**Background**

Coal mine roadways and tunnels must be mapped and checked for gas, also where people should not go first. The mine needs a battery-powered tracked inspection robot. It drives in on its own tracks, carries lidars, cameras and gas sensors, and sends its data out by radio. Ten will be built a year.

**Goals**

- Travel at 1 m/s, and cover 5 km of mostly level roadway on one charge, about 1.4 hours.
- Climb, descend and hold on ramps of 25 degrees.
- Cross a step 150 mm high that lies across both tracks.
- Turn on the spot.
- Stop safely when power fails or someone presses an emergency stop on the robot. One isolator makes the whole robot dead.
- See ahead and all round with two lidars, and leave a place at the rear for a third.

**Constraints**

- Firedamp and coal dust: flameproof enclosures to GB 3836.2, and intrinsically safe circuits outside them. Outer plastics and rubber must be flame-retardant and antistatic.
- Water and dust: IP65.
- At most 1,450 mm long, 950 mm wide and 900 mm high, antennas and sensors included, to pass the ventilation doors.
- At most 550 kg, with 420 kg as the aim, and liftable by crane.
- 48 V battery supply. Nominal power is 2.2 kW, counted as motor ratings plus electronics.
- Supplied equipment: lidars 103 mm across and 72 mm high with a central 1/4-20 thread; a computer of 240 x 225 x 110 mm; stereo cameras of 90 x 25 x 25 and 125 x 31 x 27 mm.
- A dead robot must be towable out of the roadway.
- Mine workshops service it with hand tools and a hoist.

The designer's answer:

**What the ramp, the step and the gas ask for**

I plan for about 470 kg. On 25 degrees that pulls back with 470 x 9.81 x sin 25 = 1.95 kN. Half of it at the sprocket's pitch radius of 95.5 mm is about 93 N m a side to hold, and rolling resistance brings climbing to about 112. Turning on the spot with 660 mm of track on the floor and friction of 0.6 takes about 64 N m a side, plus some 20 for rolling.

For the knock of a 150 mm step I take 6 kN on one wheel. Gas that ignites inside an enclosure sets the plate thicknesses: I size the large chambers for 0.7 MPa and the small motor shells for 1 MPa. GB 3836.2 tests at 1.5 times the explosion pressure measured inside; if that is more, the plates must be thicker.

**Two storeys of flameproof room**

Batteries, power electronics and cable terminals need separate chambers, 285, 177 and 64 mm long. The computer and its neighbours need a tray 532 long. End to end that is 1,058 mm before any wall, and the deck between the tracks is 965 long. So there are two storeys: a hull with three chambers, and above it a box for navigation.

The box's floor is also the hull's lid, which saves a plate. The price is access: to open the hull, the box's lid comes off first, and eight screws are undone through holes in the tray.

Both are welded from S355 plate. At ten a year nothing repays a casting pattern, and laser-cut plate needs no tooling. A hull wall 6 thick spans 139 between floor and flange: 0.7 x 139² / (2 x 6²) = 188 MPa, against a yield of 355. The battery chamber's 8 mm floor, 384 x 285, would see 0.42 x 0.7 x 285² / 8² = 373 MPa alone, so what the deck and web beneath it carry must be worked out before release. The box's lid carries 0.7 x 364 x 762 = 194 kN on 26 M10 screws, 7.5 kN each before prying. The flat joints keep at least 25 mm of metal outside their rubber cord. Their flanges start as 15 plate and are milled after welding and stress relief, because welding warps them.

**Motors that lie along the robot**

Motors in line with the sprockets would be simplest. But reducer, motor and brake are 96 + 135 + 43 = 274 mm long without their shell, and each side has 250. So each motor lies lengthwise and turns its sprocket through a bevel pair.

- **Speed:** 3,000 rpm / (25 x 1.2) = 100 rpm; ten teeth of 60 pitch give 1 m/s.
- **Torque:** 3.2 N m x 30 x 0.85 = about 80 N m rated, and 200 at peak.
- **Reducer:** 80 N m rated and 200 at peak, against its 110 and 220.
- **Brake:** 8 N m x 30 = 240 N m against 93. It is spring-applied and closes without current.
- **Output shaft:** 4 kN of track tension and 2.1 kN of peak pull act 58 mm outside the point where the outer taper bearing supports the shaft. That is 354 N m, or 84 MPa in the 35 mm seat.

Climbing at 112 N m is therefore an overload for motor and driver. A thermistor in the winding limits how long it lasts.

The shell is seamless tube, its ends bored for long spigots, which are the flame joints. At 1 MPa its 4 mm ends see 119 / (2 x 4) = 15 MPa. Two aluminium saddles lead the motor's heat into it. The cable ends in a separate terminal chamber on the lid.

The gear housing is sawn from box tube, then faced and bored in line after welding. Shims set the gears' places and the bearing play.

**Suspension that stays outside the side frames**

Torsion bars across the robot would be neat, but at least three of the five pairs would run through the motor shells or the front wheels' housings. Each road wheel instead hangs on a trailing arm of 15 plate, with a coil spring on a rod outside the frame.

The spring is squeezed 8 mm at rest: 105 N/mm x 8 = 840 N. At a lever of 51 that holds 427 N at the wheel, 100 behind the pivot. A wheel can rise 27 mm and drop 9. In a knock, spring and buffer take 1.8 kN of the 6, and a steel block on the frame takes the rest. There are no dampers.

The wheels are turned from rod of flame-retardant, antistatic nylon, since plain nylon would charge up on the track, and sit on knurled steel bearing cups. Their axles are 42CrMo4: 6 kN at 50 mm from the 20 mm seat gives 382 MPa, at which S355 would bend; quenched and tempered, 42CrMo4 bears about 650.

**Front wheels that climb and tension**

The front wheel's axis stands 232 above the floor, so a 150 step meets the track below it. The wheel reuses the drive's shaft, bearings and hub in a longer housing without gears. This slides 22 back and 8 forward under an M16 screw. The screw stands 228 from the middle, near the track, to cut the twist on the slide. Four M10 bolts clamp it.

**Sensors above, cables to the rear**

A 4 mm stainless rail, bent down 40 degrees at both ends, carries one lidar on a mast, one tilted forward, and an empty seat at the rear. The mast stands on the lid, so the rail carries little of the upper lidar's weight. Mast, cups and the rail's prop are stainless too: aluminium would save 3 kg, but struck by rusty steel it can throw sparks that light firedamp. Outside cables enter the box through M20 glands on its sides and end on barriers. Motor and encoder cables leave the hull at its rear.

**Battery and safe stop**

Two 24 V, 50 Ah packs in series hold 2.4 kWh. Charging stops at 90%, which leaves room for the energy of a descent. Over 1.4 hours the remaining 2.16 kWh allow 1.5 kW on average. The stop button cuts the current to the brakes, which then close, to the coils of contactor and precharge unit, and to both channels of the drivers' safe torque off. The box's small battery hangs on a relay that the 48 V holds closed, so the isolator kills both storeys.

**Building and servicing it**

1. Weld the chassis, arms, hull and box; relieve and mill the flame faces; paint.
2. Build drives and front wheels on the bench. Slide the drives into the chassis, fit their sprockets and the arms, then slide in the front wheels.
3. Fit the road wheels, then lay on the tracks with the tensioners back and the upper rollers off.
4. Bolt down the hull and fill it, plug in the link, and close it with the box.
5. Fit the computer's tray, the lid, the rear bracket, the rail and the gas probe.

The link has a 600 mm loop, so the box can be lifted 300 before it is unplugged. Props must carry the box before anyone reaches under it. Four M10 threads in the base plate take swivel eyes, each rated for half the robot, since two of four slings may carry it all. The eyes come with the robot, and so does a spreader that keeps the slings off the lid; neither is in the model yet. Their threads are 14 long at most, or they would press the box off the hull.

Towing eyes screw into M12 threads, two at the front and two in blocks welded to the deck's rear edge. On the ramp, with rolling and dry sprockets, I take 3 kN. Even on one block, 21.5 above the middle of the deck's plate, that makes 3,000 x 21.5 / (35 x 8² / 6) = 173 MPa, against a yield of 355. The hull's 6 mm front wall must still be worked out for the same pull. The rigid towbar that comes with the robot, but is still to be drawn, is fitted first. Then six screws come out of each driven sprocket, which turns on its hub past the closed brake.

**Check against the brief**

The model below has no flameproof housings for outside units that are refused approval. Those approvals, the sums for the hull's floor and front wall, and the tests of lifting and towing hold up its release.

- **Speed, 1 m/s:** met, at 100 rpm.
- **5 km and 1.4 hours:** to be tested. Level rolling needs roughly 0.8 kW with the electronics, against 1.5 available.
- **Ramp of 25 degrees:** the brakes hold it, 240 N m against 93, but the tracks need a friction of tan 25 = 0.47, which is to be tested on wet floors. Climbing is met in torque, 112 against 200, but only for a time that must be tested. A ramp that takes longer needs a stronger motor and driver. Descending from a fresh charge is met for 7 minutes, or 420 m: the 0.24 kWh left free takes 1.95 kW for that long, at 1,950 / 48 = 41 A against the 50 that the packs bear. A longer ramp is missed: once the packs are full, a resistor burns the braking energy. It is rated for five minutes at most, and on the hull's 8 mm floor it is expected to overheat and stop the robot after about two. The mine must say how long its ramps are; for longer ones the packs must be charged less, or a resistor rated for longer must be cooled from outside the hull.
- **Step of 150 mm:** to be tested. The motor shells leave 129 mm beneath, so a lone 150 mm block between the tracks is not cleared.
- **Turning on the spot:** met for short turns; about 85 N m is just over the rating.
- **Safe stop and isolator:** met by the circuit; to be proved on each robot.
- **Lidars:** met, with the third seat free.
- **Flameproofing and IP65:** missed by the outside units that have no approval yet, otherwise to be tested. The charging hatch seals only by greased metal faces; if the water jet gets past them, it needs a cord and a wider flange. The supplied lidars and cameras, the lidars' interface boxes, the climate sensor, the positioning antenna and the bought units' aluminium cases still need approval for firedamp. Any unit refused approval needs a flameproof housing, whose window, seat and weight are still to be worked out, or, if it is the climate sensor or the antenna, an approved one in its place.
- **Flame-retardant, antistatic materials:** to be tested. The tracks, the wheels, the suspension's polyurethane buffers and rod guides, and the rear cable grommets are ordered in grades that are both; common flame-retardant nylon would still charge up, and common polyurethane and rubber are neither. Such grades are still to be specified for the outside cables and the plastics of the stop button, gas probe, lamps, antennas, interface boxes and climate sensor.
- **Size:** met, 1,289 with the tensioners forward x 830 x 812, against 1,450 x 950 x 900.
- **Mass and lifting:** the limit of 550 kg is met at about 474 kg, 4 above my plan, but the aim of 420 is missed by an eighth. Will the mine accept 474? The lifting eyes are to be proved with a test load.
- **Supply and power:** met; 2 x 1,000 W and nearly 200 W of electronics at 48 V.
- **Supplied equipment:** met; each unit has its seat.
- **Towing:** to be tested, from both ends. Taking out twelve screws frees both tracks, but the sprockets then run dry on their hubs. The rigid towbar must hold the robot before the screws come out, or it runs away on a ramp.
- **Service:** met with hand tools and a hoist, but slow in the hull.

design.py (build123d, millimetres) builds the pieces and their assembly, and ends with product, the parts list, where each made piece names the folder of its shop programs. Its other words: bodies: what moves as one, the first standing still; joins: how the copies of a body hold; joints: a tree, each at 0 in the pose drawn; stops: copies that meet at the end of a range; loops: pins that close a linkage; couples: gears, screws, belts and cables; followers: pushed along until they touch; rolls: how it runs on the floor; springs: their two ends; cables: drawn only; order: each copy with the way it comes from, and how far; show: about six seconds of the product at work; along: threaded on before the wire is fixed; bends: pressed aside as the other moves; yearly: how many are made in a year; spec: the ratings, loads, sizes and flows of such a product; drives: what moves each axis. Part 1 of 5:

FILE: design.py
"""Tracked flameproof robot for mine roadways and tunnels. x to its right, y forward to the lamps, z up."""

import functools
import math
from collections import defaultdict

from build123d import *


# ---- Tracks and wheels
TRACK_X, TRACK_W = 340, 150  # middle and width of each track
TRACK_PITCH, TRACK_LINKS = 60, 46
BAND, CORD, LUG_H, HORN_H = 14, 7, 12, 20  # the cord lies 7 under the inner face
HORN_X, HORN_W = 20, 12
DRIVE_HOLE_W, DRIVE_HOLE_L = 19, 28
WHEEL_D, LEAD_D, ROLLER_D, WHEEL_W = 134, 92, 96, 114
WHEEL_PITCH = 165
WHEEL_Y = [320 - k * WHEEL_PITCH for k in range(5)]
WHEEL_Z = LUG_H + BAND + WHEEL_D / 2
ROLLER_Y, ROLLER_Z = (245, -126), 300
REAR_Y, REAR_Z = -527, 193
FRONT_Y, FRONT_Z = 525, 232
TEETH, TIP_D, SPROCKET_T = 10, 202, 15
ROOT_R = TEETH * TRACK_PITCH / (2 * math.pi) - CORD

# ---- Chassis
FRAME_X, FRAME_T = 250, 10  # inner face and thickness of the side frames
FRAME_FRONT, FRAME_LOW, FRAME_HIGH = 443, 168, 328
DECK_Z, DECK_T = 283, 8
DECK_TOP = DECK_Z + DECK_T
DECK_REAR, DECK_FRONT, NOTCH_X = -525, 440, 115
MEMBER_T, MID_Y = 8, 86
WEB_Y, WEB_T, SHELF_T = 230, 10, 8
JACK_X = 228  # the tensioning screw stands as near the track as its spanner allows, so that the slide doesn't cock
SLACKEN, TIGHTEN = 22, 8  # the tensioner's travel back and forward

# ---- Suspension. Arms, pins and axles are sized for the knock of a 150 step: 6 kN a wheel, of which spring and buffer take 1.8
ARM_BACK, ARM_DROP, ARM_T = 100, 105, 15  # from the pivot to the road wheel
ARM_HUB_R, ARM_END_R = 26, 24
STOP_AT, STOP_W, STOP_T, STOP_TAB = 72, 30, 12, 18  # the block on the frame that takes the knock
LEAD_AHEAD, LEAD_DROP = 14, 88  # from the front pivot to the lead wheel
PIVOT_Y, PIVOT_Z = [y + ARM_BACK for y in WHEEL_Y], WHEEL_Z + ARM_DROP
PIN_D, PIN_TAIL, COLLAR_D, COLLAR_T = 20, 8, 36, 5
PIVOT_D, PIVOT_COLLAR_D, PIVOT_COLLAR_T, PIVOT_CAP_T = 25, 48, 2.4, 4
BUSH_OD, BUSH_L, BUSH_FLANGE, BUSH_T = 30, 20, 35, 2.5  # packed with grease, and sealed by an O-ring round each flange
BOSS_D, BOSS_L, END_PLAY = 40, 38, 0.1  # the play at each end
ARM_X = FRAME_X + FRAME_T + PIVOT_COLLAR_T + END_PLAY + BUSH_T
AXLE_SEATS = (10, 96)  # where the two bearings begin, from the axle's collar
WHEEL_BEARING = (20, 42, 12, 27)  # 6004: bore, outside, width, inner ring
SEAT_BORE, HUB_SEAT, HUB_FLANGE, HUB_WEB = 36, 50, 62, 3  # the steel hubs: the bore between the bearings, the knurl, the flange, and the thickness of flange and shoulder
SWELL_ROOM = 0.5  # under each cup's flange, for the nylon to swell into: the cups are pressed in until their bearings meet the spacer
STRUT_X, STRUT_PIN, STRUT_ANGLE = 307.5, (-38, -34), 43  # at full bump a wheel clears the eye behind it, and the rearmost rod stays 16 under the track's horns
STRUT_ARM = math.hypot(*STRUT_PIN)
STRUT_WAY = (-math.cos(math.radians(STRUT_ANGLE)), math.sin(math.radians(STRUT_ANGLE)))
ROD_D, ROD_L, ROD_THREAD, EYE_D, EYE_TOP = 12, 137, 18, 30, 15
EYE_BORE, EYE_OD, EYE_L, EYE_WALL, EYE_CH = 18, 20, 20, 1, 0.6  # the bush in the rod's eye
SEAT_T, SEAT_H = 4, 10
SPRING_WIRE, SPRING_OD, SPRING_COILS, SPRING_FITTED, SPRING_FREE = 7, 43, 5, 74, 82  # 105 N/mm
LUG_AT, LUG_T, LUG_W, LUG_TAB = EYE_TOP + SEAT_T + SPRING_FITTED, 15, 46, 26
GUIDE_D, GUIDE_HEAD, BUFFER_D = 18, 8, 26  # the rod's guide, whose head takes the rebound and the lead wheel's knocks
BUMP, DROOP, CUSHION = 12, 5, 9  # the rod's travel each way, and how much of it squeezes the buffer

# ---- Drive and idler units: sizes from the crossing of their axes, X outboard along the shaft, Y toward the motor.
# They are packed with grease; carriers, caps and cartridges are bedded in flange sealant
CASE_W, CASE_H, CASE_WALL = 130, 100, 10
CASE_SKIN, CASE_R = 5, 22.5  # what is milled off each side of the box tube, and its corners
UNIT_X = FRAME_X - CASE_W / 2
CASE_END, CASE_DRIVE, CASE_IDLER = -66, 58, 240  # the tube's covered end, and its other end
COVER_T, GASKET_T, GASKET_FITTED, SHIM_T = 6, 1, 0.85, 1
COVER_SCREWS = [(x, z) for x in (-40, 0, 40) for z in (-45, 45)] + [(x, z) for x in (-60, 60) for z in (-20, 20)]
CARRIER_BORE, CARRIER_D, CARRIER_PCD = 78, 108, 94
INNER_BORE, INNER_DEPTH, INNER_D = 90, 38, 114  # the bevel wheel goes in through it and turns in it
INNER_SCREWS = [(x, 0) for x in (-51.5, 51.5)] + [(x, y) for x in (-39, 39) for y in (-33.5, 33.5)]
FILLER_AT = (-26, -43)  # a plug above to fill and one below to drain
INNER_TAPER, OUTER_TAPER = -66, 112  # backs of the outer rings
INNER_FACE, OUTER_FACE, NOSE_END = -78, 85, 123.5
CAP_D, CAP_FLANGE, CAP_END, CAP_PCD, ENCODER_PCD = 60, 78, -101, 69, 46
LEAD_AT, LEAD_NOTCH, DRAIN_D = INNER_FACE - 7, 10, 4  # the encoder's lead leaves by an open notch in its cap, and water by a drain below
HUB_START, HUB_END, HUB_D, HUB_PCD = 126, 196, 60, 78
SPROCKET_X = TRACK_X - UNIT_X - SPROCKET_T / 2
HUB_CAP_D, HUB_CAP_END, HUB_CAP_PCD, END_PLATE_T = 112, 218.5, 102, 8
BEVEL_M, BEVEL_TEETH, PINION_TEETH, BEVEL_FACE = 3.5, 24, 20, 16  # at 200 N m: 330 MPa at the root and 1310 on the flank
BEVEL_FRONT, BEVEL_TOE, PINION_FRONT = -8, 27, 31.5  # the wheel's hub reaches past the apex, for its long key
BEVEL_KEY_AT, HUB_KEY_AT, PINION_KEY_AT = -20, 160, 49
SPLINE_TEETH, SPLINE_BORE, SPLINE_L, SPLINE_PLAY = 16, 19.5, 30, 0.1  # the reducer's shaft, DIN 5480 22 x 1.25
PLATE_T, PLATE_BORE = 13, 78
PLATE_END = CASE_DRIVE + PLATE_T
CARTRIDGE_FACE = PLATE_END + SHIM_T
CARTRIDGE_SCREWS = [(x, z) for x in (-44, 44) for z in (-28, 28)]
BRACE_SCREWS = [(-85, -32), (-85, 32)]
PINION_BEARING, SOCKET_BEARING = (25, 52, 15, 34.7), (35, 62, 14, 43)  # NUP 205 for 11 kN at peak, and 6007
PINION_SEAT, SOCKET_SEAT, CARTRIDGE_END = 66, 110, 129
SHELL_D, SHELL_WALL, SHELL_FIT, SHELL_START, SHELL_END = 127, 4.5, 119, 83, 464
SHELL_SCREWS = (SHELL_START + 9, SHELL_END - 9)
TERMINAL_D, TERMINAL_WALL, TERMINAL_L, TERMINAL_FLANGE, TERMINAL_PCD = 64, 4, 55, 8, 100  # the motor's terminal chamber, on its lid
TERMINAL_SINK = 7  # the lid's recess, which centres the cap and seats the bushing
REDUCER_RATIO, REDUCER_L, REDUCER_PCD, MOTOR_L, MOTOR_PCD = 25, 96, 92, 135, 90
MOTOR_D, SADDLE_AT, SADDLE_L, SADDLE_GAP = 80, 16, 66, 2
BRAKE_D, BRAKE_L, BRAKE_PCD = 103, 42.8, 90
CLAMP_BOLTS = [(side * x, y) for side in (-1, 1) for x, y in ((35, 115), (20, 226))]

# ---- Lower hull. Flat flame joints to GB 3836.2: outside the seal 25 wide at least, and 9 to a hole. Hull and box are sized for 0.7 MPa inside
HULL_X, HULL_REAR, HULL_FRONT, WALL = 198, -135, 419, 6
FLOOR_T, FLANGE_T, BASE_T, LID_T = 8, 11.5, 14.5, 16.5  # the base plate is the hull's lid
FLOOR_TOP, HULL_TOP = DECK_TOP + FLOOR_T, 438
PARTITION_Y, PARTITION_T, BAR_W = (-61, 124), 8, 26  # terminal and battery walls
BASE_X, BASE_REAR, BASE_FRONT, FLANGE_REAR = 230, -402, 451, -165
RIB_Y, RIB_W = (85, 278), 26
FOOT_BOLTS = [(x, y) for x in (-238, 238) for y in (-110, 15, 140, 265, 390)]
HULL_ROWS = (-151, 440)
HULL_PITCH = (HULL_ROWS[1] - HULL_ROWS[0]) / 7
HULL_BOLTS = [(x, HULL_ROWS[0] + k * HULL_PITCH) for x in (-219, 219) for k in range(8)]
BASE_EYES = [(x, y + HULL_PITCH / 2) for x, y in HULL_BOLTS[::8] + HULL_BOLTS[6::8]]  # M10, to jack the box off, and for swivel eyes that lift it or the whole robot
REAR_BOLTS, FRONT_BOLTS = ([(x, y) for x in (-110, 0, 110)] for y in HULL_ROWS)  # the rear row goes up into blind holes
HULL_BOLTS += FRONT_BOLTS
BAR_PITCH, KEY_HOLE = 88, 9  # screws inside the box hold its base plate down on both partitions; their key passes through the tray
BAR_THREAD = 7  # their blind holes end flat, and leave 3 of the bar
BAR_SCREWS = [((k - 1.5) * BAR_PITCH, y) for y in PARTITION_Y for k in range(4)]
SWITCH_Y, SWITCH_Z, SWITCH_BOSS_L = 228, 385, 24
TUBE_X, TUBE_Z, TUBE_D, TUBE_L = 128, 380, 50, 90
NOSE_Y, NOSE_T, NOSE_W, NOSE_LOW, NOSE_HIGH, NOSE_RIB_X = 458, 10, 196, 205, 388, 75
GLAND_BOSS_L = 24
GLAND_SIZES = {20: (24, 24, 12, 9), 25: (29, 27, 12, 14)}  # thread: spanner, height, thread length, bore
GLAND_BOSSES = {20: (30, 26), 25: (36, 32)}  # thread: outside, spigot
POWER_ENTRIES = [(-75, 345), (0, 345), (75, 345)]  # left motor, charging, right motor
SIGNAL_ENTRIES = [(-150, 400), (150, 400)]  # encoders, 50 from the power terminals
BATTERY_STUDS, BATTERY_BUSHING = [(-125, 410), (125, 410)], (0, 410)
LINK_BUSHING = (-10, -15)  # from the hull to the upper box
PACK_X, PACK_Y, PACK, PACK_PLAY, PACK_SQUEEZE = 88, 275, (158, 264, 132), 1.5, 0.5
POST_Y, POST_D, POST_SPIGOT, POST_SEAT, STRAP, CRADLE_T = (220, 350), 14, 6, 3, (150, 180, 4), 3
PAD_T, PAD_FITTED = 5, 3.5  # foam between strap and packs
DRIVER_Y, DRIVER_Z, DRIVER, DRIVER_STUD = 31, 358, (120, 96, 32), 67

# ---- Upper box
LID_X, LID_REAR, LID_FRONT, LIP = 212, -395, 433, 28
BOX_X, BOX_REAR, BOX_FRONT = 187, LID_REAR + LIP, LID_FRONT - LIP
BASE_Z = HULL_TOP + FLANGE_T
BOX_LOW, BOX_HIGH = BASE_Z + BASE_T, 600
LID_Z = BOX_HIGH + FLANGE_T
LID_TOP = LID_Z + LID_T
LID_RECESS, LID_RECESS_R = 4, 20  # the lid is thinner inside its rim
LID_CEILING = LID_Z + LID_RECESS
LID_RIB_Y, LID_RIB_H, LID_RIB_T = (-185, 130), 50, 15
BUTTON_Y, BUTTON_Z = 250, 530  # the stop button, on the right, a hand's breadth and more above the track
LID_ROWS = (LID_REAR + LIP / 2, LID_FRONT - LIP / 2)
LID_PITCH = (LID_ROWS[1] - LID_ROWS[0]) / 9
LID_BOLTS = [(x, LID_ROWS[0] + k * LID_PITCH) for x in (-200, 200) for k in range(10)]
LID_EYES = [(x, y + LID_PITCH / 2) for x, y in LID_BOLTS[1::10] + LID_BOLTS[7::10]]  # M8, for jacking screws and eyebolts
LID_BOLTS += [(x, y) for x in (-100, 0, 100) for y in LID_ROWS]
HULL_SCREW, LID_SCREW = 8, 10
SINK_D, SINK_DEPTH = {8: 14, 10: 17}, {8: 8.5, 10: 10.5}
BOX_OPENING, OPENING_R = (BOX_X - 10, BOX_REAR + 10, BOX_FRONT - 10), 10  # half width, rear and front: the flange overhangs the walls inside
BOX_ENTRIES = [(y, z) for z in (555, 510) for y in (-240, -285, -330)]
LAMP_X, LAMP_Z, LAMP_STUD = 105, 525, 40
PUCK_X, PUCK_Z = 147, 555
MOUNT_H, TRAY_T, EAR, STUD_EAR, EAR_T = 20, 5, 12, 20, 3
LOWER_TRAY, UPPER_TRAY = (0, 31, 290, 142), (0, 125, 340, 532)  # middle and size
MOUNT_INSET = 12
BOARD, BOARD_AT, BOARD_INSET, STANDOFF_H = (100, 90, 1.6), (-70, 31), 4, 10
BOARD_PLUGS = {"supply": (40, -12), "coil": (40, 6), "stop": (40, 24), "precharge": (28, 37), "link": (12, 37), "cells": (-16, 37), "mirror": (-31, 37),
               "left driver": (-42, 18), "right driver": (-42, -8), "left encoder": (-28, -37), "right encoder": (-7, -37), "left brake": (12, -37), "right brake": (28, -37)}

# Bought units on ears: middle, turn, (length, width, height) and the sockets on top
LOWER_UNITS = {
    "Contactor": ((20, 5), 90, (52, 46, 58), [(-14, -12), (-14, 12), (14, -12), (14, 12), (0, 0)]),
    "Fuse holder": ((45, 80), 0, (76, 28, 32), [(-26, 0), (0, 0), (26, 0)]),
    "Hull converter": ((72, 8), 90, (66, 44, 30), [(-20, 0), (0, 0), (20, 0)]),
    "Hull power manager": ((118, 31), 90, (70, 36, 24), [(-20, 0), (20, 0)]),
    "Precharge unit": ((-62, 90), 0, (54, 20, 28), [(-17, 0), (0, 0), (17, 0)]),
    "Link socket": ((-62, -29), 0, (56, 18, 22), [(-18, 0), (0, 0), (18, 0)]),
}
UPPER_UNITS = {
    "Computer": ((0, 258), 0, (240, 225, 110), []),
    "Box battery": ((-100, 32), 90, (150, 130, 76), [(-55, -40)]),
    "Network switch": ((35, 40), 90, (110, 40, 70), [(-40, 0), (-14, 0), (14, 0), (40, 0)]),
    "Sensor switch": ((88, 40), 90, (110, 40, 70), [(-40, 0), (-14, 0), (14, 0), (40, 0)]),
    "Box power manager": ((142, 30), 90, (130, 44, 50), [(-50, 0), (-25, 0), (0, 0), (25, 0), (50, 0)]),
    "Barrier unit": ((0, -92), 0, (290, 46, 80), [(40, 0), (88, 0), (130, 0)]),
    "Pack relay": ((-152, 182), 90, (54, 30, 40), [(-17, 0), (0, 0), (17, 0)]),
}
BARRIER_X = (130, 95, 60)  # its rear sockets, one for each entry of a row
IMU = ((0, -215), 0, (58, 46, 24), [(0, 0)])
CAMERA_BARRIER = ((-95, -175), 0, (80, 40, 30), [(x, y) for y in (-9, 9) for x in (-17, 17)])
CAMERA_ENTRIES = (0, 2)  # on the left
ENCODER_BARRIER = ((142, -97), 0, (50, 30, 36), [(-14, 0), (8, 0)])  # on studs in the terminal chamber, one a side
CHOPPER = ((0, 31), 0, (220, 90, 16), [])  # on studs under the lower tray; the floor takes its heat
INTERFACE, INTERFACE_AT = (100, 66, 28), [(-93, -195), (88, -150)]
RADIO, RADIO_AT, RADIO_SOCKETS = (196, 58, 100), (-179, -305), [(-35, 0), (-60, 0), (-85, 0)]  # supply, data and aerial
METHANE, METHANE_AT, METHANE_PORT = (60, 50, 92), (163, -375), (15, 52)
SOCKET_H = 6

# A round cord seals each flat joint: half width, rear and front of its groove
CORD_D, SEAL_W, SEAL_DEPTH, SEAL_OUT = 3, 4, 2.3, 5
SEAL_R = OPENING_R + SEAL_OUT
INSIDE_X = HULL_X - WALL
HULL_OPENING = (INSIDE_X, HULL_REAR + WALL, HULL_FRONT - WALL)
HULL_SEAL, LID_SEAL = ((wide + SEAL_OUT, rear - SEAL_OUT, front + SEAL_OUT) for wide, rear, front in (HULL_OPENING, BOX_OPENING))

# ---- Sensor rail
RAIL_W, RAIL_T, RAIL_Y, RAIL_Z = 194, 4, 22, 702
RAIL_BEND, RAIL_SLOPE, RAIL_TILT = 337, 217, 40  # from its middle to each bend, and on to its end
SLOT_X, SLOT_W, SLOT_PAST = 45, 50, 46
BLOCK_X, BLOCK_AT, BLOCK_T = 81, 62, 20
CUP_AT, CUP_D, CUP_H, CUP_FLOOR, CUP_PCD = 132, 112, 24, 12, 25
LIDAR_D, LIDAR_H = 103, 72
MAST_Y, MAST_D, MAST_TOP, MAST_PCD, MAST_BOSS_H = 40, 50, 728, 68, 12
CAMERA_Y, CAMERA, FRONT_CAMERA, FRONT_CAMERA_AT = 190, (90, 25, 25), (125, 31, 27), 188
CLIP_T, CLIP_FOOT = 3, 16
PROP_Y, PROP, PROP_SCREWS = 150, (50, 25), [(-10, 0), (10, 0)]  # the block that steadies the rail by the top camera
CLIMATE_Y, CLIMATE = -85, (36, 34, 22)

# ---- Rear fittings
BRACKET_Y, BRACKET_T, BRACKET_BEND, SHELF_L = -462, 6, 155, 100
BRACKET_BOLTS = (150, 180)
FOOT_W = 40
CABLE_SLOTS, CABLE_SLOT = [(-106, 345), (106, 345)], (80, 16)
CHARGE_Z, CHARGE_BOX, CHARGE_BACK_T, HATCH = 209, (80, 60, 60, 4), 12, (118, 92, 10)
FLAME_PATH, SOCKET_STANDOFF, CHARGE_SCREWS = 25, 30, [(x, z) for x in (-51, 51) for z in (-19, 19)]
HATCH_SCREWS = [(x, z) for x in (-51, -17, 17, 51) for z in (-38, 38)] + [(-51, 0), (51, 0)]
PANEL, PANEL_Z, PANEL_GAP, PANEL_STUDS = (200, 205, 3), 453, 20, [(x, z) for x in (-70, 70) for z in (-65, 65)]
ANTENNA_AT, ANTENNA_POST, ANTENNA_L = (-228, -472), (35, 113), 162
TOW_X, TOW_W, TOW_L = 225, 35, 32  # the towing blocks stand behind the antenna, and clear of the rear bracket's feet as these slide in
BOOM_X, BOOM_Z, BOOM_D, BOOM_FRONT, BOOM_REAR, HOLDER_Y, HOLDER_T = 246, 474, 14, 90, -470, (-270, 60), 15

# ---- Standard parts. Cap screws are class 12.9; every screw without a locknut is set with medium threadlocker, which also seals its hole
PITCH = {3: 0.5, 4: 0.7, 5: 0.8, 6: 1, 8: 1.25, 10: 1.5, 12: 1.75, 16: 2}
SHORT_RUN_OUT = 1.5  # pitches drilled below the thread where a blind hole ends close to a flameproof chamber
CLEAR = {3: 3.4, 4: 4.5, 5: 5.5, 6: 6.6, 8: 9, 10: 11, 12: 13.5}
CAP_HEAD = {3: (5.5, 2.5), 4: (7, 3), 5: (8.5, 4), 6: (10, 5), 6.35: (9.5, 4.8), 8: (13, 6), 10: (16, 8), 12: (18, 10)}  # head, key
HEXAGON = {6: (10, 4, 5.2, 7), 10: (16, 6.4, 8.4, 11.4), 12: (18, 7.5, 10.8, 14.4), 16: (24, 10, 14.8, 19.6)}  # flats, head, nut, locknut
ROD_NUT = (26, 1.8, 13.8)  # DIN 6927 M12: flange, its thickness, height
WASHER = {6: (6.4, 12, 1.6), 10: (10.5, 20, 2), 12: (13, 24, 2.5), 16: (17, 30, 3)}
CIRCLIP = {25: (1.2, 23.9, 3, 4.4), 35: (1.5, 33, 3.9, 5.6)}  # DIN 471: thickness, groove, back, lug
KEYWAY = {5: (5, 3, 2.3), 6: (6, 3.5, 2.8), 8: (7, 4, 3.3)}  # DIN 6885: height, depth in the shaft, in the hub
TAPER_30206, TAPER_30207 = (30, 62, 17.25, 16, 14, 7.5, 16, 100), (35, 72, 18.25, 17, 15, 8.7, 17, 117)  # bore, outside, width, cone, cup, roller, rollers, apex
GRIP, BALL_GRIP = 0.02, 0.012  # interference of a taper ring or wheel bearing, and of the pinion and its bearings, each against a shoulder
BUSH_GRIP, KNURL_GRIP = 0.04, 0.1  # of a bush, and of a steel hub in nylon, into which its knurl bites
BASE = (Align.CENTER, Align.CENTER, Align.MIN)
TOP = (Align.CENTER, Align.CENTER, Align.MAX)


# ======== Features that many pieces share


def half_section(*points):
    """The half section of a turned piece on XZ, from (diameter, z) or (diameter, z, chamfer) round its outline."""
    corners, flat = [], [Vector(p[0] / 2, p[1]) for p in points]
    for k, (p, here) in enumerate(zip(points, flat)):
        beside = (flat[k - 1], flat[(k + 1) % len(flat)])
        corners += [here + (other - here).normalized() * p[2] for other in beside] if len(p) > 2 else [here]
    with BuildSketch(Plane.XZ) as sketch:
        Polygon(*[(c.X, c.Y) for c in corners], align=None)
    return sketch.sketch


def ring_section(bore, outside, z0, z1, edge=0.5):
    return half_section((bore, z0, edge), (outside, z0, edge), (outside, z1, edge), (bore, z1, edge))


def relief(d, z, way, pitch):
    """Outline points of a thread's relief, from the shoulder at z out to the thread."""
    return [(d - 1.6 * pitch, z), (d - 1.6 * pitch, z + way * 1.5 * pitch), (d, z + way * 1.5 * pitch)]


@functools.cache
def tapped_hole(d, depth, run_out):
    """A blind tapped hole down from z = 0, with the drill's run-out and point below the thread."""
    core, bottom = round(d - PITCH[d], 1), depth + run_out * PITCH[d]
    with BuildPart(mode=Mode.PRIVATE) as hole:
        revolve(half_section((0, 0), (d, 0), (d, -depth), (core, -depth), (core, -bottom), (0, -bottom - 0.3 * core)), Axis.Z)
    return hole.part


def tap(d, depth, run_out=2):
    add(tapped_hole(d, depth, run_out), mode=Mode.SUBTRACT)


def drill(d, points, z=0):
    """Holes right through, from a face at z."""
    with Locations((0, 0, z)), Locations(*points):
        Hole(d / 2)


def holes(d, points):
    with Locations(*points):
        Circle(d / 2, mode=Mode.SUBTRACT)


def span(x0, x1, y0, y1, radius=0, mode=Mode.ADD):
    """A rectangle by its edges."""
    with Locations(((x0 + x1) / 2, (y0 + y1) / 2)):
        RectangleRounded(x1 - x0, y1 - y0, radius, mode=mode) if radius else Rectangle(x1 - x0, y1 - y0, mode=mode)


def both(*half):
    """A polygon from its right half."""
    return Polygon(*half, *[(-x, y) for x, y in reversed(half)], align=None)


def circle_of(pcd, count, first=0):
    return [(pcd / 2 * math.cos(a), pcd / 2 * math.sin(a)) for a in (math.radians(first + 360 * k / count) for k in range(count))]


def corners(width, height, inset):
    return [(x * (width / 2 - inset), y * (height / 2 - inset)) for x in (-1, 1) for y in (-1, 1)]


def keyseat(d, at, width, length):
    """A keyseat on the +x side of a shaft along z; the result is cut from the shaft."""
    with BuildSketch(Plane((d / 2 - KEYWAY[width][1], 0, at), x_dir=(0, 0, 1), z_dir=(1, 0, 0))) as slot:
        SlotOverall(length, width)
    return slot.sketch


def keyway(d, width, z0, z1):
    """Cuts a hub's keyway on the +x side of its bore."""
    with Locations((0, 0, z0)):
        Box(d / 2 + KEYWAY[width][2], width, z1 - z0, align=(Align.MIN, Align.CENTER, Align.MIN), mode=Mode.SUBTRACT)


@functools.cache
def hexagon(flats, z0, z1):
    """A hexagon with its corners chamfered."""
    with BuildPart(mode=Mode.PRIVATE) as part:
        wide, edge = 1.16 * flats, 0.06 * flats
        revolve(half_section((0, z0), (wide, z0, edge), (wide, z1, edge), (0, z1)), Axis.Z)
        with BuildSketch(Plane.XY.offset(z0)):
            RegularPolygon(flats / 2, 6, major_radius=False)
        extrude(amount=z1 - z0, mode=Mode.INTERSECT)
    return part.part


def allowance(angle, t):
    """Length of a bend in the flat; the inside radius is one thickness."""
    return math.radians(abs(angle)) * 1.38 * t


def hinge_line(line, side, angle, t):
    return Axis((0, line - side * allowance(angle, t) / 2, 2 * t if angle > 0 else -t), (side if angle > 0 else -side, 0, 0))


def flange_place(line, side, angle, t):
    """Where the flat beyond a bend along x comes to lie."""
    axis = hinge_line(line, side, angle, t).position
    return Pos(axis) * Rot(side * angle, 0, 0) * Pos(-axis) * Pos(0, -side * allowance(angle, t), 0)


def folded(flat, t, bends):
    """A sheet bent from its flat, at (y, side, angle)."""
    strip = lambda y0, y1: flat & Pos(0, (y0 + y1) / 2) * Face.make_rect(2000, abs(y1 - y0))
    solids, ends = [], {-1: -2000, 1: 2000}
    for line, side, angle in bends:
        start, end = (line + way * side * allowance(angle, t) / 2 for way in (-1, 1))
        ends[side] = start
        solids += [flange_place(line, side, angle, t) * Solid.extrude(face, (0, 0, t)) for face in strip(end, side * 2000).faces()]
        for box in (face.bounding_box() for face in strip(start, end).faces()):
            section = Face(Wire.make_polygon([(box.min.X, start, 0), (box.max.X, start, 0), (box.max.X, start, t), (box.min.X, start, t)]))
            solids.append(Solid.revolve(section, abs(angle), hinge_line(line, side, angle, t)))
    return [Solid.extrude(face, (0, 0, t)) for face in strip(ends[-1], ends[1]).faces()] + solids


def ears(at, turn, size, ear=EAR):
    """The two screws of a bought unit."""
    reach = size[0] / 2 + ear / 2
    return [(at[0] + way * reach * math.cos(math.radians(turn)), at[1] + way * reach * math.sin(math.radians(turn))) for way in (-1, 1)]


def round_outline(circles):
    """The outline drawn tight round circles (x, y, r), listed anticlockwise."""
    on = lambda c, angle: (c[0] + c[2] * math.cos(angle), c[1] + c[2] * math.sin(angle))
    pairs = list(zip(circles, circles[1:] + circles[:1]))
    leave = [math.atan2(b[1] - a[1], b[0] - a[0]) - math.acos((a[2] - b[2]) / math.dist(a[:2], b[:2])) for a, b in pairs]
    edges = []
    for k, (a, b) in enumerate(pairs):
        middle = leave[k - 1] + (leave[k] - leave[k - 1]) % math.tau / 2
        edges += [Edge.make_three_point_arc(on(a, leave[k - 1]), on(a, middle), on(a, leave[k])), Edge.make_line(on(a, leave[k]), on(b, leave[k]))]
    return Face(Wire(edges))


# ======== Track

LEAD_Y, LEAD_Z = PIVOT_Y[0] + LEAD_AHEAD, PIVOT_Z - LEAD_DROP
LOOP = [(REAR_Y, REAR_Z, ROOT_R), (WHEEL_Y[-1], WHEEL_Z, WHEEL_D / 2), (WHEEL_Y[0], WHEEL_Z, WHEEL_D / 2), (LEAD_Y, LEAD_Z, LEAD_D / 2),
        (FRONT_Y, FRONT_Z, ROOT_R), *[(y, ROLLER_Z, ROLLER_D / 2) for y in ROLLER_Y]]


def track_runs():
    """For each wheel that the track wraps: the wheel, the angles at which it arrives and leaves, and the straight after it."""
    leave, straight = [], []
    for (y0, z0, r0), (y1, z1, r1) in zip(LOOP, LOOP[1:] + LOOP[:1]):
        apart = math.hypot(y1 - y0, z1 - z0)
        leave.append(math.atan2(z1 - z0, y1 - y0) - math.acos((r0 - r1) / apart))
        straight.append(math.sqrt(apart**2 - (r0 - r1) ** 2))
    return [(wheel, leave[k - 1] % math.tau, leave[k - 1] % math.tau + (leave[k] - leave[k - 1]) % math.tau, straight[k]) for k, wheel in enumerate(LOOP)]


RUNS = track_runs()
TRACK_L = sum((r + CORD) * (b - a) + straight for (_, _, r), a, b, straight in RUNS)
LINK = TRACK_L / TRACK_LINKS
FIRST_HOLE = (ROOT_R + CORD) * (math.pi - RUNS[0][1])  # straight behind the sprocket's axis


def track_point(s, out):
    """The point s along the cord from the first drive hole, and out from the track's inner face."""
    s = (s + FIRST_HOLE) % TRACK_L
    for (y, z, r), a, b, straight in RUNS:
        wrap = (r + CORD) * (b - a)
        if s <= wrap + straight + 1e-9:
            angle, on = a + min(s, wrap) / (r + CORD), max(s - wrap, 0)
            return y + (r + out) * math.cos(angle) - on * math.sin(angle), z + (r + out) * math.sin(angle) + on * math.cos(angle)
        s -= wrap + straight


def track_outline(out):
    return round_outline([(y, z, r + out) for y, z, r in LOOP])


def track_row(x0, x1, shift, inner, outer):
    """One tapered block to each link, across x0 to x1; inner and outer are (out from the inner face, length)."""
    shape = ((-1, inner), (-1, outer), (1, outer), (1, inner))
    blocks = [[(x0, *track_point(k * LINK + shift + way * length / 2, out)) for way, (out, length) in shape] for k in range(TRACK_LINKS)]
    return [Solid.extrude(Face(Wire.make_polygon(block)), (x1 - x0, 0, 0)) for block in blocks]


def make_track():
    edge, top = TRACK_W / 2, BAND + LUG_H
    with BuildPart() as track:
        extrude(Plane.YZ * (track_outline(BAND) - track_outline(0)), amount=edge, both=True)
        for side, shift in ((1, 0), (-1, LINK / 2)):  # staggered lugs, each narrower toward the middle
            add(track_row(side * 38, side * edge, shift, (BAND - 5, 48), (top, 36)))
            add(track_row(side * 16, side * 38, shift + 4, (BAND - 4, 34), (top, 24)))
            add(track_row(side * (HORN_X - HORN_W / 2), side * (HORN_X + HORN_W / 2), LINK / 2, (4, 30), (-HORN_H, 14)))
        add(track_row(-DRIVE_HOLE_W / 2, DRIVE_HOLE_W / 2, 0, (-4, DRIVE_HOLE_L), (BAND + 4, DRIVE_HOLE_L)), mode=Mode.SUBTRACT)
    return track.part


# ======== Chassis: laser-cut plate, welded


def strut_point(pivot_y, along):
    return pivot_y + STRUT_PIN[0] + along * STRUT_WAY[0], PIVOT_Z + STRUT_PIN[1] + along * STRUT_WAY[1]


def arm_swing(rod_travel):
    """How far an arm turns while its rod slides through the lug."""
    lug_at = LUG_AT + LUG_T / 2
    reach = math.hypot(*(pin + lug_at * way for pin, way in zip(STRUT_PIN, STRUT_WAY)))
    angle = lambda apart: math.degrees(math.acos((STRUT_ARM**2 + reach**2 - apart**2) / (2 * STRUT_ARM * reach)))
    return round(angle(lug_at) - angle(lug_at - rod_travel), 1)


# The arm's upper edge faces this way when it meets its stop
STOP_ANGLE = math.degrees(math.atan2(-ARM_DROP, -ARM_BACK) - math.acos((ARM_HUB_R - ARM_END_R) / math.hypot(ARM_BACK, ARM_DROP))) - arm_swing(BUMP)
STOP_WAY = (math.cos(math.radians(STOP_ANGLE)), math.sin(math.radians(STOP_ANGLE)))


def stop_point(pivot_y, above):
    return pivot_y + (ARM_HUB_R + above) * STOP_WAY[0] - STOP_AT * STOP_WAY[1], PIVOT_Z + (ARM_HUB_R + above) * STOP_WAY[1] + STOP_AT * STOP_WAY[0]


CARRIER_SCREWS, CAP_SCREWS = circle_of(CARRIER_PCD, 4, 45), circle_of(CAP_PCD, 4, 45)


def make_side_frame():
    with BuildPart() as frame:
        with BuildSketch() as plate:
            Polygon((REAR_Y - 62, REAR_Z - 58), (REAR_Y + 70, REAR_Z - 58), (REAR_Y + 115, FRAME_LOW), (FRAME_FRONT, FRAME_LOW), (FRAME_FRONT, DECK_TOP + 5),
                    (ROLLER_Y[0] + 40, FRAME_HIGH), (ROLLER_Y[1] - 40, FRAME_HIGH), (DECK_REAR - 8, DECK_TOP + 2), (REAR_Y - 62, REAR_Z + 55), align=None)
            fillet(plate.vertices(), 12)
            holes(CARRIER_BORE + 0.5, [(REAR_Y, REAR_Z)])
            span(REAR_Y - 70, REAR_Y, REAR_Z - 22, REAR_Z + 22, mode=Mode.SUBTRACT)  # the output shaft slides in here
            holes(CLEAR[8], [(REAR_Y + y, REAR_Z + z) for y, z in CARRIER_SCREWS])
            holes(PIVOT_D, [(y, PIVOT_Z) for y in PIVOT_Y])
            holes(PIN_D, [(y, ROLLER_Z) for y in ROLLER_Y])
            with Locations(*[strut_point(y, LUG_AT + LUG_T / 2) for y in PIVOT_Y]):
                Rectangle(LUG_TAB + 0.4, LUG_T + 0.4, rotation=90 - STRUT_ANGLE, mode=Mode.SUBTRACT)
            with Locations(*[stop_point(y, STOP_T / 2) for y in PIVOT_Y]):
                Rectangle(STOP_T + 0.4, STOP_TAB + 0.4, rotation=STOP_ANGLE, mode=Mode.SUBTRACT)
        extrude(amount=FRAME_T)
    return frame.part


BRACKET_FOOT_BOLTS = [(s * x, BRACKET_Y + FOOT_W / 2) for s in (-1, 1) for x in BRACKET_BOLTS]
ANTENNA_SCREWS = [(-11, -11), (11, 11)]


def make_deck():
    with BuildPart() as deck:
        with BuildSketch():
            span(-FRAME_X, FRAME_X, DECK_REAR, DECK_FRONT)
            span(-NOTCH_X, NOTCH_X, DECK_REAR - 20, BRACKET_Y, mode=Mode.SUBTRACT)
            span(-128, 128, -400, HULL_REAR - 25, 25, Mode.SUBTRACT)  # cable way
            span(-205, 205, HULL_REAR + 25, MID_Y - 25, 25, Mode.SUBTRACT)  # windows under the hull
            span(-205, 205, MID_Y + 30, WEB_Y - 25, 25, Mode.SUBTRACT)
            span(-100, 100, WEB_Y + 35, DECK_FRONT - 40, 25, Mode.SUBTRACT)
            holes(8, FOOT_BOLTS + BRACKET_FOOT_BOLTS)
            holes(5, ears(RADIO_AT, 90, RADIO) + ears(METHANE_AT, 90, METHANE))
            with Locations(ANTENNA_AT):
                holes(CLEAR[5], ANTENNA_SCREWS)
                holes(16, [(0, 0)])
        extrude(amount=DECK_T)
    return deck.part


def make_rear_member():
    clear_x, clear_z = UNIT_X - SHELL_D / 2 - 4, REAR_Z + SHELL_D / 2 + 4
    with BuildPart() as member:
        with BuildSketch() as plate:
            both((clear_x, REAR_Z - 48), (clear_x, clear_z), (FRAME_X, clear_z), (FRAME_X, DECK_Z))
            fillet([v for v in plate.vertices() if abs(v.X) < FRAME_X - 1], 10)
            span(-62, 62, CHARGE_Z - 42, CHARGE_Z + 42, 10, Mode.SUBTRACT)
            holes(CLEAR[10], [(s * (UNIT_X + x), REAR_Z + z) for s in (-1, 1) for x, z in BRACE_SCREWS])
        extrude(amount=MEMBER_T)
    return member.part


def make_mid_member():
    with BuildPart() as member:
        with BuildSketch():
            both((FRAME_X - 60, DECK_Z - 55), (FRAME_X, PIVOT_Z + 20), (FRAME_X, DECK_Z))
        extrude(amount=MEMBER_T)
    return member.part


SHELF_Z = FRONT_Z - CASE_H / 2 - SHELF_T


def make_tension_web():
    with BuildPart() as web:
        with BuildSketch():
            span(-FRAME_X, FRAME_X, SHELF_Z, DECK_Z)
            span(-150, 150, SHELF_Z + 28, DECK_Z - 22, 20, Mode.SUBTRACT)
            holes(18, [(-JACK_X, FRONT_Z), (JACK_X, FRONT_Z)])
        extrude(amount=WEB_T)
    return web.part


def make_tension_shelf():
    with BuildPart() as shelf:
        with BuildSketch():
            span(-FRAME_X, FRAME_X, WEB_Y + WEB_T, FRAME_FRONT - 12)
            span(-120, 120, WEB_Y + WEB_T + 30, FRAME_FRONT + 40, 25, Mode.SUBTRACT)
            with Locations(*[(s * (UNIT_X + x), FRONT_Y - y + (TIGHTEN - SLACKEN) / 2) for s in (-1, 1) for x, y in CLAMP_BOLTS]):
                SlotOverall(SLACKEN + TIGHTEN + 10, CLEAR[10], rotation=90, mode=Mode.SUBTRACT)
        extrude(amount=SHELF_T)
    return shelf.part


def make_spring_lug():
    reach = STRUT_X - FRAME_X - FRAME_T
    with BuildPart() as lug:
        with BuildSketch():
            span(0, reach, -LUG_W / 2, LUG_W / 2)
            span(1 - FRAME_T, 0, -LUG_TAB / 2, LUG_TAB / 2)
            with Locations((reach, 0)):
                Circle(LUG_W / 2)
            holes(GUIDE_D, [(reach, 0)])
        extrude(amount=LUG_T)
    return lug.part


def make_arm_stop():
    with BuildPart() as stop:
        with BuildSketch():
            span(0, ARM_X + ARM_T - FRAME_X - FRAME_T, -STOP_W / 2, STOP_W / 2)
            span(1 - FRAME_T, 0, -STOP_TAB / 2, STOP_TAB / 2)
        extrude(amount=STOP_T)
    return stop.part


# ======== Suspension


def swing_arm(axles):
    with BuildPart() as arm:
        with BuildSketch():
            add(round_outline([(0, 0, ARM_HUB_R), *[(*axle, ARM_END_R) for axle in axles]]))
            holes(BOSS_D + 0.3, [(0, 0)])
            holes(PIN_D, axles)
            holes(12, [STRUT_PIN])
        extrude(amount=ARM_T)
    return arm.part


def make_swing_arm():
    return swing_arm([(-ARM_BACK, -ARM_DROP)])


def make_front_arm():
    return swing_arm([(-ARM_BACK, -ARM_DROP), (LEAD_AHEAD, -LEAD_DROP)])


def make_arm_boss():
    with BuildPart() as boss:
        revolve(ring_section(BUSH_OD, BOSS_D, 0, BOSS_L), Axis.Z)
    return boss.part


def stud(d, collar_d, collar_t, *outline):
    """A stud that is welded into a plate: a spigot below z = 0, the collar, and the outline above it."""
    with BuildPart() as part:
        revolve(half_section((0, -PIN_TAIL), (d - 0.1, -PIN_TAIL, 1.5), (d - 0.1, 0), (collar_d, 0), (collar_d, collar_t, 0.5), *outline), Axis.Z)
    return part.part


PIVOT_SHOULDER = PIVOT_COLLAR_T + 2 * (BUSH_T + END_PLAY) + BOSS_L
PIVOT_END = PIVOT_SHOULDER + PIVOT_CAP_T + 21.5
AXLE_SHOULDER = AXLE_SEATS[1] + WHEEL_BEARING[2]
AXLE_END = AXLE_SHOULDER + 19
SLEEVE_AT, SLEEVE_L, SLEEVE_HEAD = STRUT_X - ARM_X - ARM_T - EYE_D / 2 - 0.5, EYE_D + 1, 3


def make_pivot_pin():
    journal = PIVOT_D - 0.06
    return stud(PIVOT_D, PIVOT_COLLAR_D, PIVOT_COLLAR_T, (journal, PIVOT_COLLAR_T), (journal, PIVOT_SHOULDER, 0.3), *relief(16, PIVOT_SHOULDER, 1, PITCH[16]), (16, PIVOT_END, 1.3), (0, PIVOT_END))


def make_pivot_cap():  # clamped on the pin's shoulder, and centred by the thread beyond its relief
    with BuildPart() as cap:
        revolve(ring_section(16.25, BOSS_D, 0, PIVOT_CAP_T, 0.3), Axis.Z)
    return cap.part


def make_wheel_axle():
    seat, end = WHEEL_BEARING[0] - 0.01, AXLE_SHOULDER - 0.5
    return stud(PIN_D, COLLAR_D, COLLAR_T, (26, COLLAR_T), (26, AXLE_SEATS[0]), (seat, AXLE_SEATS[0]), (seat, end, 0.8), *relief(12, end, 1, PITCH[12]), (12, AXLE_END, 1.2), (0, AXLE_END))


def make_strut_spacer():
    with BuildPart() as spacer:
        revolve(ring_section(12.2, 28, 0, SLEEVE_AT, 0.3), Axis.Z)
    return spacer.part


def make_strut_sleeve():  # clamped to the arm through the spacer; the rod's eye turns on it
    with BuildPart() as sleeve:
        journal, top = EYE_BORE - 0.04, SLEEVE_L + SLEEVE_HEAD
        revolve(half_section((12.2, 0), (journal, 0, 0.3), (journal, SLEEVE_L), (24, SLEEVE_L), (24, top, 0.5), (12.2, top)), Axis.Z)
    return sleeve.part


def make_spring_rod():
    with BuildPart() as rod:
        revolve(half_section((0, -EYE_TOP), (EYE_D, -EYE_TOP, 3), (EYE_D, EYE_TOP, 0.5), (ROD_D, EYE_TOP), (ROD_D, ROD_L, 1.2), (0, ROD_L)), Axis.Z)
        with Locations(Plane.YZ):
            Hole(EYE_OD / 2)
    return rod.part


def make_spring_seat():
    with BuildPart() as seat:
        inside = SPRING_OD - 2 * SPRING_WIRE - 0.6
        revolve(half_section((ROD_D + 0.2, 0), (SPRING_OD, 0, 0.5), (SPRING_OD, SEAT_T, 0.5), (inside, SEAT_T), (inside, SEAT_H, 1), (ROD_D + 0.2, SEAT_H)), Axis.Z)
    return seat.part


def make_spring():
    with BuildPart() as spring:
        Cylinder(SPRING_OD / 2, SPRING_FITTED, align=BASE)
        Hole(SPRING_OD / 2 - SPRING_WIRE)
    return spring.part


def make_bump_stop():
    with BuildPart() as sleeve:
        revolve(ring_section(ROD_D - 0.4, BUFFER_D, 0, LUG_AT - BUMP + CUSHION - EYE_TOP - SEAT_H, 1), Axis.Z)
    return sleeve.part


def make_rod_guide():
    with BuildPart() as guide:
        bore, spigot = ROD_D + 0.6, GUIDE_D + 0.3
        revolve(half_section((bore, 1 - LUG_T, 0.5), (spigot, 1 - LUG_T, 1), (spigot, 0), (BUFFER_D, 0), (BUFFER_D, GUIDE_HEAD, 1), (bore, GUIDE_HEAD, 0.5)), Axis.Z)
    return guide.part


def make_eye_bush():  # sold oversize, it takes its size from the eye
    lead = EYE_CH * math.tan(math.radians(20))
    with BuildPart() as bush:
        Cylinder(EYE_OD / 2, EYE_L, align=(Align.CENTER, Align.CENTER, Align.MIN))
        chamfer(bush.edges().filter_by(GeomType.CIRCLE), EYE_CH, lead, reference=bush.faces().filter_by(GeomType.CYLINDER)[0])
        Cylinder(EYE_BORE / 2, 3 * EYE_L, mode=Mode.SUBTRACT)
        chamfer(bush.edges().filter_by(GeomType.CIRCLE).filter_by(lambda e: abs(e.radius - EYE_BORE / 2) < 0.01), 0.2 * EYE_WALL)
        with Locations((0, -EYE_OD / 2, 0)):
            Box(0.1 + 0.008 * EYE_OD, EYE_OD, 3 * EYE_L, mode=Mode.SUBTRACT)  # the joint
    return bush.part


def make_bearing_cup():  # z = 0 is the bearing's outer face
    seat, wide, knurl = WHEEL_BEARING[1] - GRIP, WHEEL_BEARING[2], HUB_SEAT + KNURL_GRIP
    with BuildPart() as cup:
        revolve(half_section((SEAT_BORE, -wide - HUB_WEB), (knurl, -wide - HUB_WEB, 1), (knurl, 1 - HUB_WEB), (HUB_FLANGE, 1 - HUB_WEB), (HUB_FLANGE, 1, 0.5), (seat, 1, 0.8), (seat, -wide), (SEAT_BORE, -wide)), Axis.Z)
    return cup.part

def twin_wheel(d, middle_d):
    """Two treads and a smaller disc between them; the track's horns run in the two grooves."""
    centre, root = TRACK_X - ARM_X - ARM_T, d - 2 * HORN_H - 4
    z0, z1 = centre - WHEEL_W / 2, centre + WHEEL_W / 2
    near, far = HORN_X - HORN_W / 2 - 3, HORN_X + HORN_W / 2 + 3
    recess, flange, floor = HUB_FLANGE + 0.5, HUB_WEB - 1 + SWELL_ROOM, WHEEL_BEARING[2] + HUB_WEB + 0.3 + SWELL_ROOM
    low, high = AXLE_SEATS[0], AXLE_SHOULDER
    with BuildPart() as wheel:
        revolve(half_section((recess, z0, 1), (d, z0, 3), (d, centre - far), (root, centre - far), (root, centre - near), (middle_d, centre - near), (middle_d, centre + near),
                             (root, centre + near), (root, centre + far), (d, centre + far), (d, z1, 3), (recess, z1, 1),
                             (recess, high - flange), (HUB_SEAT, high - flange, 0.8), (HUB_SEAT, high - floor), (SEAT_BORE, high - floor),
                             (SEAT_BORE, low + floor), (HUB_SEAT, low + floor), (HUB_SEAT, low + flange, 0.8), (recess, low + flange)), Axis.Z)
    return wheel.part


def make_road_wheel():
    return twin_wheel(WHEEL_D, 120)


def make_lead_wheel():
    return twin_wheel(LEAD_D, 64)  # the middle disc clears the front wheel's teeth with the tensioner back and the arm down


ROLLER_W = 26
ROLLER_AT = TRACK_X - FRAME_X - FRAME_T - ROLLER_W / 2


def make_roller_hub():
    seat, wide, knurl = WHEEL_BEARING[1] - GRIP, WHEEL_BEARING[2], HUB_SEAT + KNURL_GRIP
    z0, z1, back, front = AXLE_SEATS[0] - 1, AXLE_SHOULDER + 1, ROLLER_AT - HUB_WEB, ROLLER_AT + ROLLER_W
    with BuildPart() as hub:
        revolve(half_section((48, z0, 0.5), (48, back), (54, back), (54, ROLLER_AT), (knurl, ROLLER_AT), (knurl, front, 0.8), (48, front), (48, z1, 0.5), (seat, z1, 0.8), (seat, AXLE_SEATS[1]),
                             (SEAT_BORE, AXLE_SEATS[1]), (SEAT_BORE, AXLE_SEATS[0] + wide), (seat, AXLE_SEATS[0] + wide), (seat, z0, 0.8)), Axis.Z)
    return hub.part


def make_upper_roller():
    with BuildPart() as roller:
        revolve(ring_section(HUB_SEAT, ROLLER_D, ROLLER_AT, ROLLER_AT + ROLLER_W), Axis.Z)
    return roller.part


def make_wheel_spacer():
    with BuildPart() as spacer:
        revolve(ring_section(21, 25, 0, AXLE_SEATS[1] - AXLE_SEATS[0] - WHEEL_BEARING[2], 0.3), Axis.Z)
    return spacer.part


# ======== Drive and idler units. Turned pieces lie along z, with z = 0 at the crossing of the axes


def housing(end, covered):
    """A length of box tube along y, bored across for the bearing carriers; covered lists the ends that take a cover."""
    with BuildPart() as case:
        with BuildSketch(Plane.XZ.offset(-end)):
            RectangleRounded(CASE_W + 2 * CASE_SKIN, CASE_H + 2 * CASE_SKIN, CASE_R)
            Rectangle(CASE_W, CASE_H, mode=Mode.INTERSECT)
            RectangleRounded(CASE_W - 2 * CASE_WALL, CASE_H - 2 * CASE_WALL, CASE_R - CASE_WALL - CASE_SKIN, mode=Mode.SUBTRACT)
        extrude(amount=end - CASE_END)
        with Locations(Plane.YZ.offset(CASE_W / 2)):
            Hole(CARRIER_BORE / 2, 2 * CASE_WALL)
            with Locations(*CARRIER_SCREWS):
                Hole(4, 2 * CASE_WALL)
        with Locations(Plane.YZ.offset(-CASE_W / 2).reverse()):
            Hole(INNER_BORE / 2, INNER_DEPTH)
            with Locations(*INNER_SCREWS):
                Hole(3, 2 * CASE_WALL)
        for y in covered:
            with Locations(Plane((0, y, 0), x_dir=(1, 0, 0), z_dir=(0, y, 0))), Locations(*COVER_SCREWS):
                tap(5, 11)
    return case.part


def make_gear_housing():
    with BuildPart() as case:
        add(housing(CASE_DRIVE, [CASE_END]))
        drill(10, [FILLER_AT])
    return case.part


def make_idler_housing():  # turned over, it serves the other side: the clamping bolts' M10 holes are in both walls, and plugged in the upper one
    with BuildPart() as case:
        add(housing(CASE_IDLER, [CASE_END, CASE_IDLER]))
        drill(10, CLAMP_BOLTS)
    return case.part


def make_motor_plate():
    with BuildPart() as plate:
        with BuildSketch() as outline:
            span(-100, CASE_W / 2, -CASE_H / 2, CASE_H / 2)
            fillet(outline.vertices().group_by(Axis.X)[0], 10)
            holes(PLATE_BORE, [(0, 0)])
            holes(CLEAR[8], CARTRIDGE_SCREWS)
            holes(10, BRACE_SCREWS)
        extrude(amount=PLATE_T)
    return plate.part


def make_end_cover():
    with BuildPart() as cover:
        with BuildSketch():
            RectangleRounded(CASE_W, CASE_H, 6)
            holes(CLEAR[5], COVER_SCREWS)
        extrude(amount=COVER_T)
    return cover.part


def make_cover_gasket():
    with BuildPart() as gasket:
        with BuildSketch():
            RectangleRounded(CASE_W, CASE_H, 6)
            RectangleRounded(CASE_W - 2 * CASE_WALL, CASE_H - 2 * CASE_WALL, 6, mode=Mode.SUBTRACT)
            holes(CLEAR[5], COVER_SCREWS)
        extrude(amount=GASKET_T)
    return gasket.part


def carrier_ring(outside, spigot, screw, screws, t=SHIM_T):
    with BuildPart() as ring:
        with BuildSketch():
            Circle(outside / 2)
            holes(spigot + 0.5, [(0, 0)])
            holes(CLEAR[screw], screws)
        extrude(amount=t)
    return ring.part


def make_outer_shim():  # each shim's thickness is chosen at assembly; this one sets the bevel wheel
    return carrier_ring(CARRIER_D, CARRIER_BORE, 8, CARRIER_SCREWS)


def make_inner_shim():  # sets the taper rollers' play
    return carrier_ring(INNER_D, INNER_BORE, 6, INNER_SCREWS)


def make_pinion_shim():  # sets the pinion's mounting distance
    return carrier_ring(SHELL_D, PLATE_BORE, 8, CARTRIDGE_SCREWS)


def make_carrier_spacer():  # takes the side frame's place on an idler
    return carrier_ring(CARRIER_D, CARRIER_BORE, 8, CARRIER_SCREWS, FRAME_T)


def make_inner_carrier():
    spigot, seat, end = INNER_BORE - 0.04, -CASE_W / 2 - SHIM_T, INNER_TAPER + 15
    with BuildPart() as carrier:
        revolve(half_section((22, INNER_FACE, 0.5), (INNER_D, INNER_FACE, 0.5), (INNER_D, seat, 0.5), (spigot, seat), (spigot, end - 4, 1), (76, end - 4), (76, end, 1), (62 - GRIP, end, 0.8), (62 - GRIP, INNER_TAPER),
                             (54, INNER_TAPER), (54, INNER_TAPER - 2), (16, INNER_TAPER - 2), (16, INNER_FACE + 7.5), (22, INNER_FACE + 7.5)), Axis.Z)
        drill(CLEAR[6], INNER_SCREWS, INNER_FACE)
        with Locations(Plane.XY.offset(INNER_FACE).reverse()):
            with Locations(*CAP_SCREWS):
                tap(4, 7)
            with PolarLocations(ENCODER_PCD / 2, 2):
                tap(3, 6)
    return carrier.part


def make_outer_carrier():
    spigot, seat, start = CARRIER_BORE - 0.04, CASE_W / 2 + FRAME_T + SHIM_T, CASE_W / 2 - CASE_WALL - 1
    with BuildPart() as carrier:
        revolve(half_section((72.5, start, 0.5), (spigot, start, 1), (spigot, seat), (CARRIER_D, seat, 0.5), (CARRIER_D, OUTER_FACE, 1), (80, OUTER_FACE), (80, NOSE_END, 2),
                             (52, NOSE_END, 0.8), (52, NOSE_END - 7.5), (44, NOSE_END - 7.5), (44, OUTER_TAPER + 2), (63, OUTER_TAPER + 2), (63, OUTER_TAPER), (72 - GRIP, OUTER_TAPER),
                             (72 - GRIP, OUTER_TAPER - 17), (72.5, OUTER_TAPER - 18)), Axis.Z)
        drill(CLEAR[8], CARRIER_SCREWS, OUTER_FACE)
    return carrier.part


def inner_cap(*nub):
    with BuildPart() as cap:
        revolve(half_section(*nub, (CAP_D, CAP_END, 3), (CAP_D, INNER_FACE - 4), (CAP_FLANGE, INNER_FACE - 4, 0.5), (CAP_FLANGE, INNER_FACE), (54, INNER_FACE, 0.5), (54, CAP_END + 3), (0, CAP_END + 3)), Axis.Z)
        drill(CLEAR[4], CAP_SCREWS, INNER_FACE)
    return cap.part


def make_idler_cap():
    return inner_cap((0, CAP_END - 4), (14, CAP_END - 4, 1), (14, CAP_END))


def make_encoder_cap():  # only a guard: the encoder is sealed, and its circuit intrinsically safe
    with BuildPart() as cap:
        add(inner_cap((0, CAP_END)))
        with BuildSketch(Plane((0, 0, INNER_FACE), x_dir=(0, 0, 1), z_dir=(0, -1, 0))):
            SlotCenterToCenter(2 * (INNER_FACE - LEAD_AT), LEAD_NOTCH)
        extrude(amount=CAP_FLANGE, mode=Mode.SUBTRACT)
        with Locations(Plane((0, CAP_D / 2, LEAD_AT), z_dir=(0, 1, 0))):
            Cylinder(DRAIN_D / 2, CAP_D / 4, align=TOP, mode=Mode.SUBTRACT)
    return cap.part


OUTER_SHOULDER = OUTER_TAPER - TAPER_30207[2]
BEVEL_BACK = -INNER_TAPER - TAPER_30206[2]
OUTPUT_SEATS = [(12, CAP_END + 5, INNER_TAPER), (30 + GRIP, INNER_TAPER, -BEVEL_FRONT), (35 + GRIP, OUTER_SHOULDER, HUB_START), (29.98, HUB_START, HUB_END - 1)]  # ground


def make_output_shaft():
    stub, end = CAP_END + 5, HUB_END - 1
    with BuildPart() as shaft:
        revolve(half_section((0, stub), (12, stub, 1), (12, INNER_TAPER), (30 + GRIP, INNER_TAPER, 1), (30 + GRIP, -BEVEL_FRONT), (42, -BEVEL_FRONT, 0.5), (42, OUTER_SHOULDER, 0.5), (35 + GRIP, OUTER_SHOULDER),
                             (35 + GRIP, HUB_START, 0.8), (29.98, HUB_START), (29.98, end, 1), (0, end)), Axis.Z)
        extrude(keyseat(30, BEVEL_KEY_AT, 8, 50), amount=6, mode=Mode.SUBTRACT)
        extrude(keyseat(30, HUB_KEY_AT, 8, 50), amount=6, mode=Mode.SUBTRACT)
        with Locations((0, 0, end)):
            tap(16, 30)
    return shaft.part


def make_gear_spacer():  # takes the bevel wheel's place in an idler
    with BuildPart() as spacer:
        revolve(ring_section(30.2, 40, -BEVEL_BACK, -BEVEL_FRONT), Axis.Z)
    return spacer.part


def make_sprocket_hub():
    register = HUB_D - 0.1
    with BuildPart() as hub:
        revolve(half_section((30, HUB_START, 0.5), (50, HUB_START, 1), (50, HUB_START + 7), (96, HUB_START + 7, 1), (96, SPROCKET_X, 0.5), (register, SPROCKET_X), (register, HUB_END, 1.5), (30, HUB_END, 0.5)), Axis.Z)
        drill(8, circle_of(HUB_PCD, 6), SPROCKET_X)
        keyway(30, 8, HUB_START, HUB_END)
    return hub.part


def make_sprocket():
    with BuildPart() as sprocket:
        with BuildSketch() as plate:
            Circle(ROOT_R)
            with PolarLocations(0, TEETH):
                Polygon((ROOT_R - 4, -12.5), (TIP_D / 2, -3), (TIP_D / 2, 3), (ROOT_R - 4, 12.5), align=None)
            fillet([v for v in plate.vertices() if math.hypot(v.X, v.Y) < ROOT_R + 1], 6)
            holes(HUB_D + 0.2, [(0, 0)])
            holes(CLEAR[8], circle_of(HUB_PCD, 6))
            holes(5, circle_of(HUB_CAP_PCD, 6, 30))
        extrude(amount=SPROCKET_T)
    return sprocket.part


def make_end_plate():
    with BuildPart() as plate:
        revolve(ring_section(17, 55, HUB_END, HUB_END + END_PLATE_T, 1), Axis.Z)
    return plate.part


def make_hub_cap():
    start = SPROCKET_X + SPROCKET_T
    with BuildPart() as cap:
        revolve(half_section((92, start, 0.5), (HUB_CAP_D, start, 0.5), (HUB_CAP_D, HUB_CAP_END, 0.7), (0, HUB_CAP_END), (0, HUB_CAP_END - 3), (92, HUB_CAP_END - 3)), Axis.Z)
        drill(CLEAR[5], circle_of(HUB_CAP_PCD, 6, 30), HUB_CAP_END)
    return cap.part


PINION_SHOULDER = PINION_SEAT + PINION_BEARING[2]
SOCKET_END = SOCKET_SEAT + SOCKET_BEARING[2]
RING_GROOVE, RING_W = SHELL_FIT - 2 * SEAL_DEPTH, SEAL_W  # for O-rings 114 x 3
RING_AT = (SHELL_SCREWS[0] + 8, SHELL_SCREWS[1] - 8)
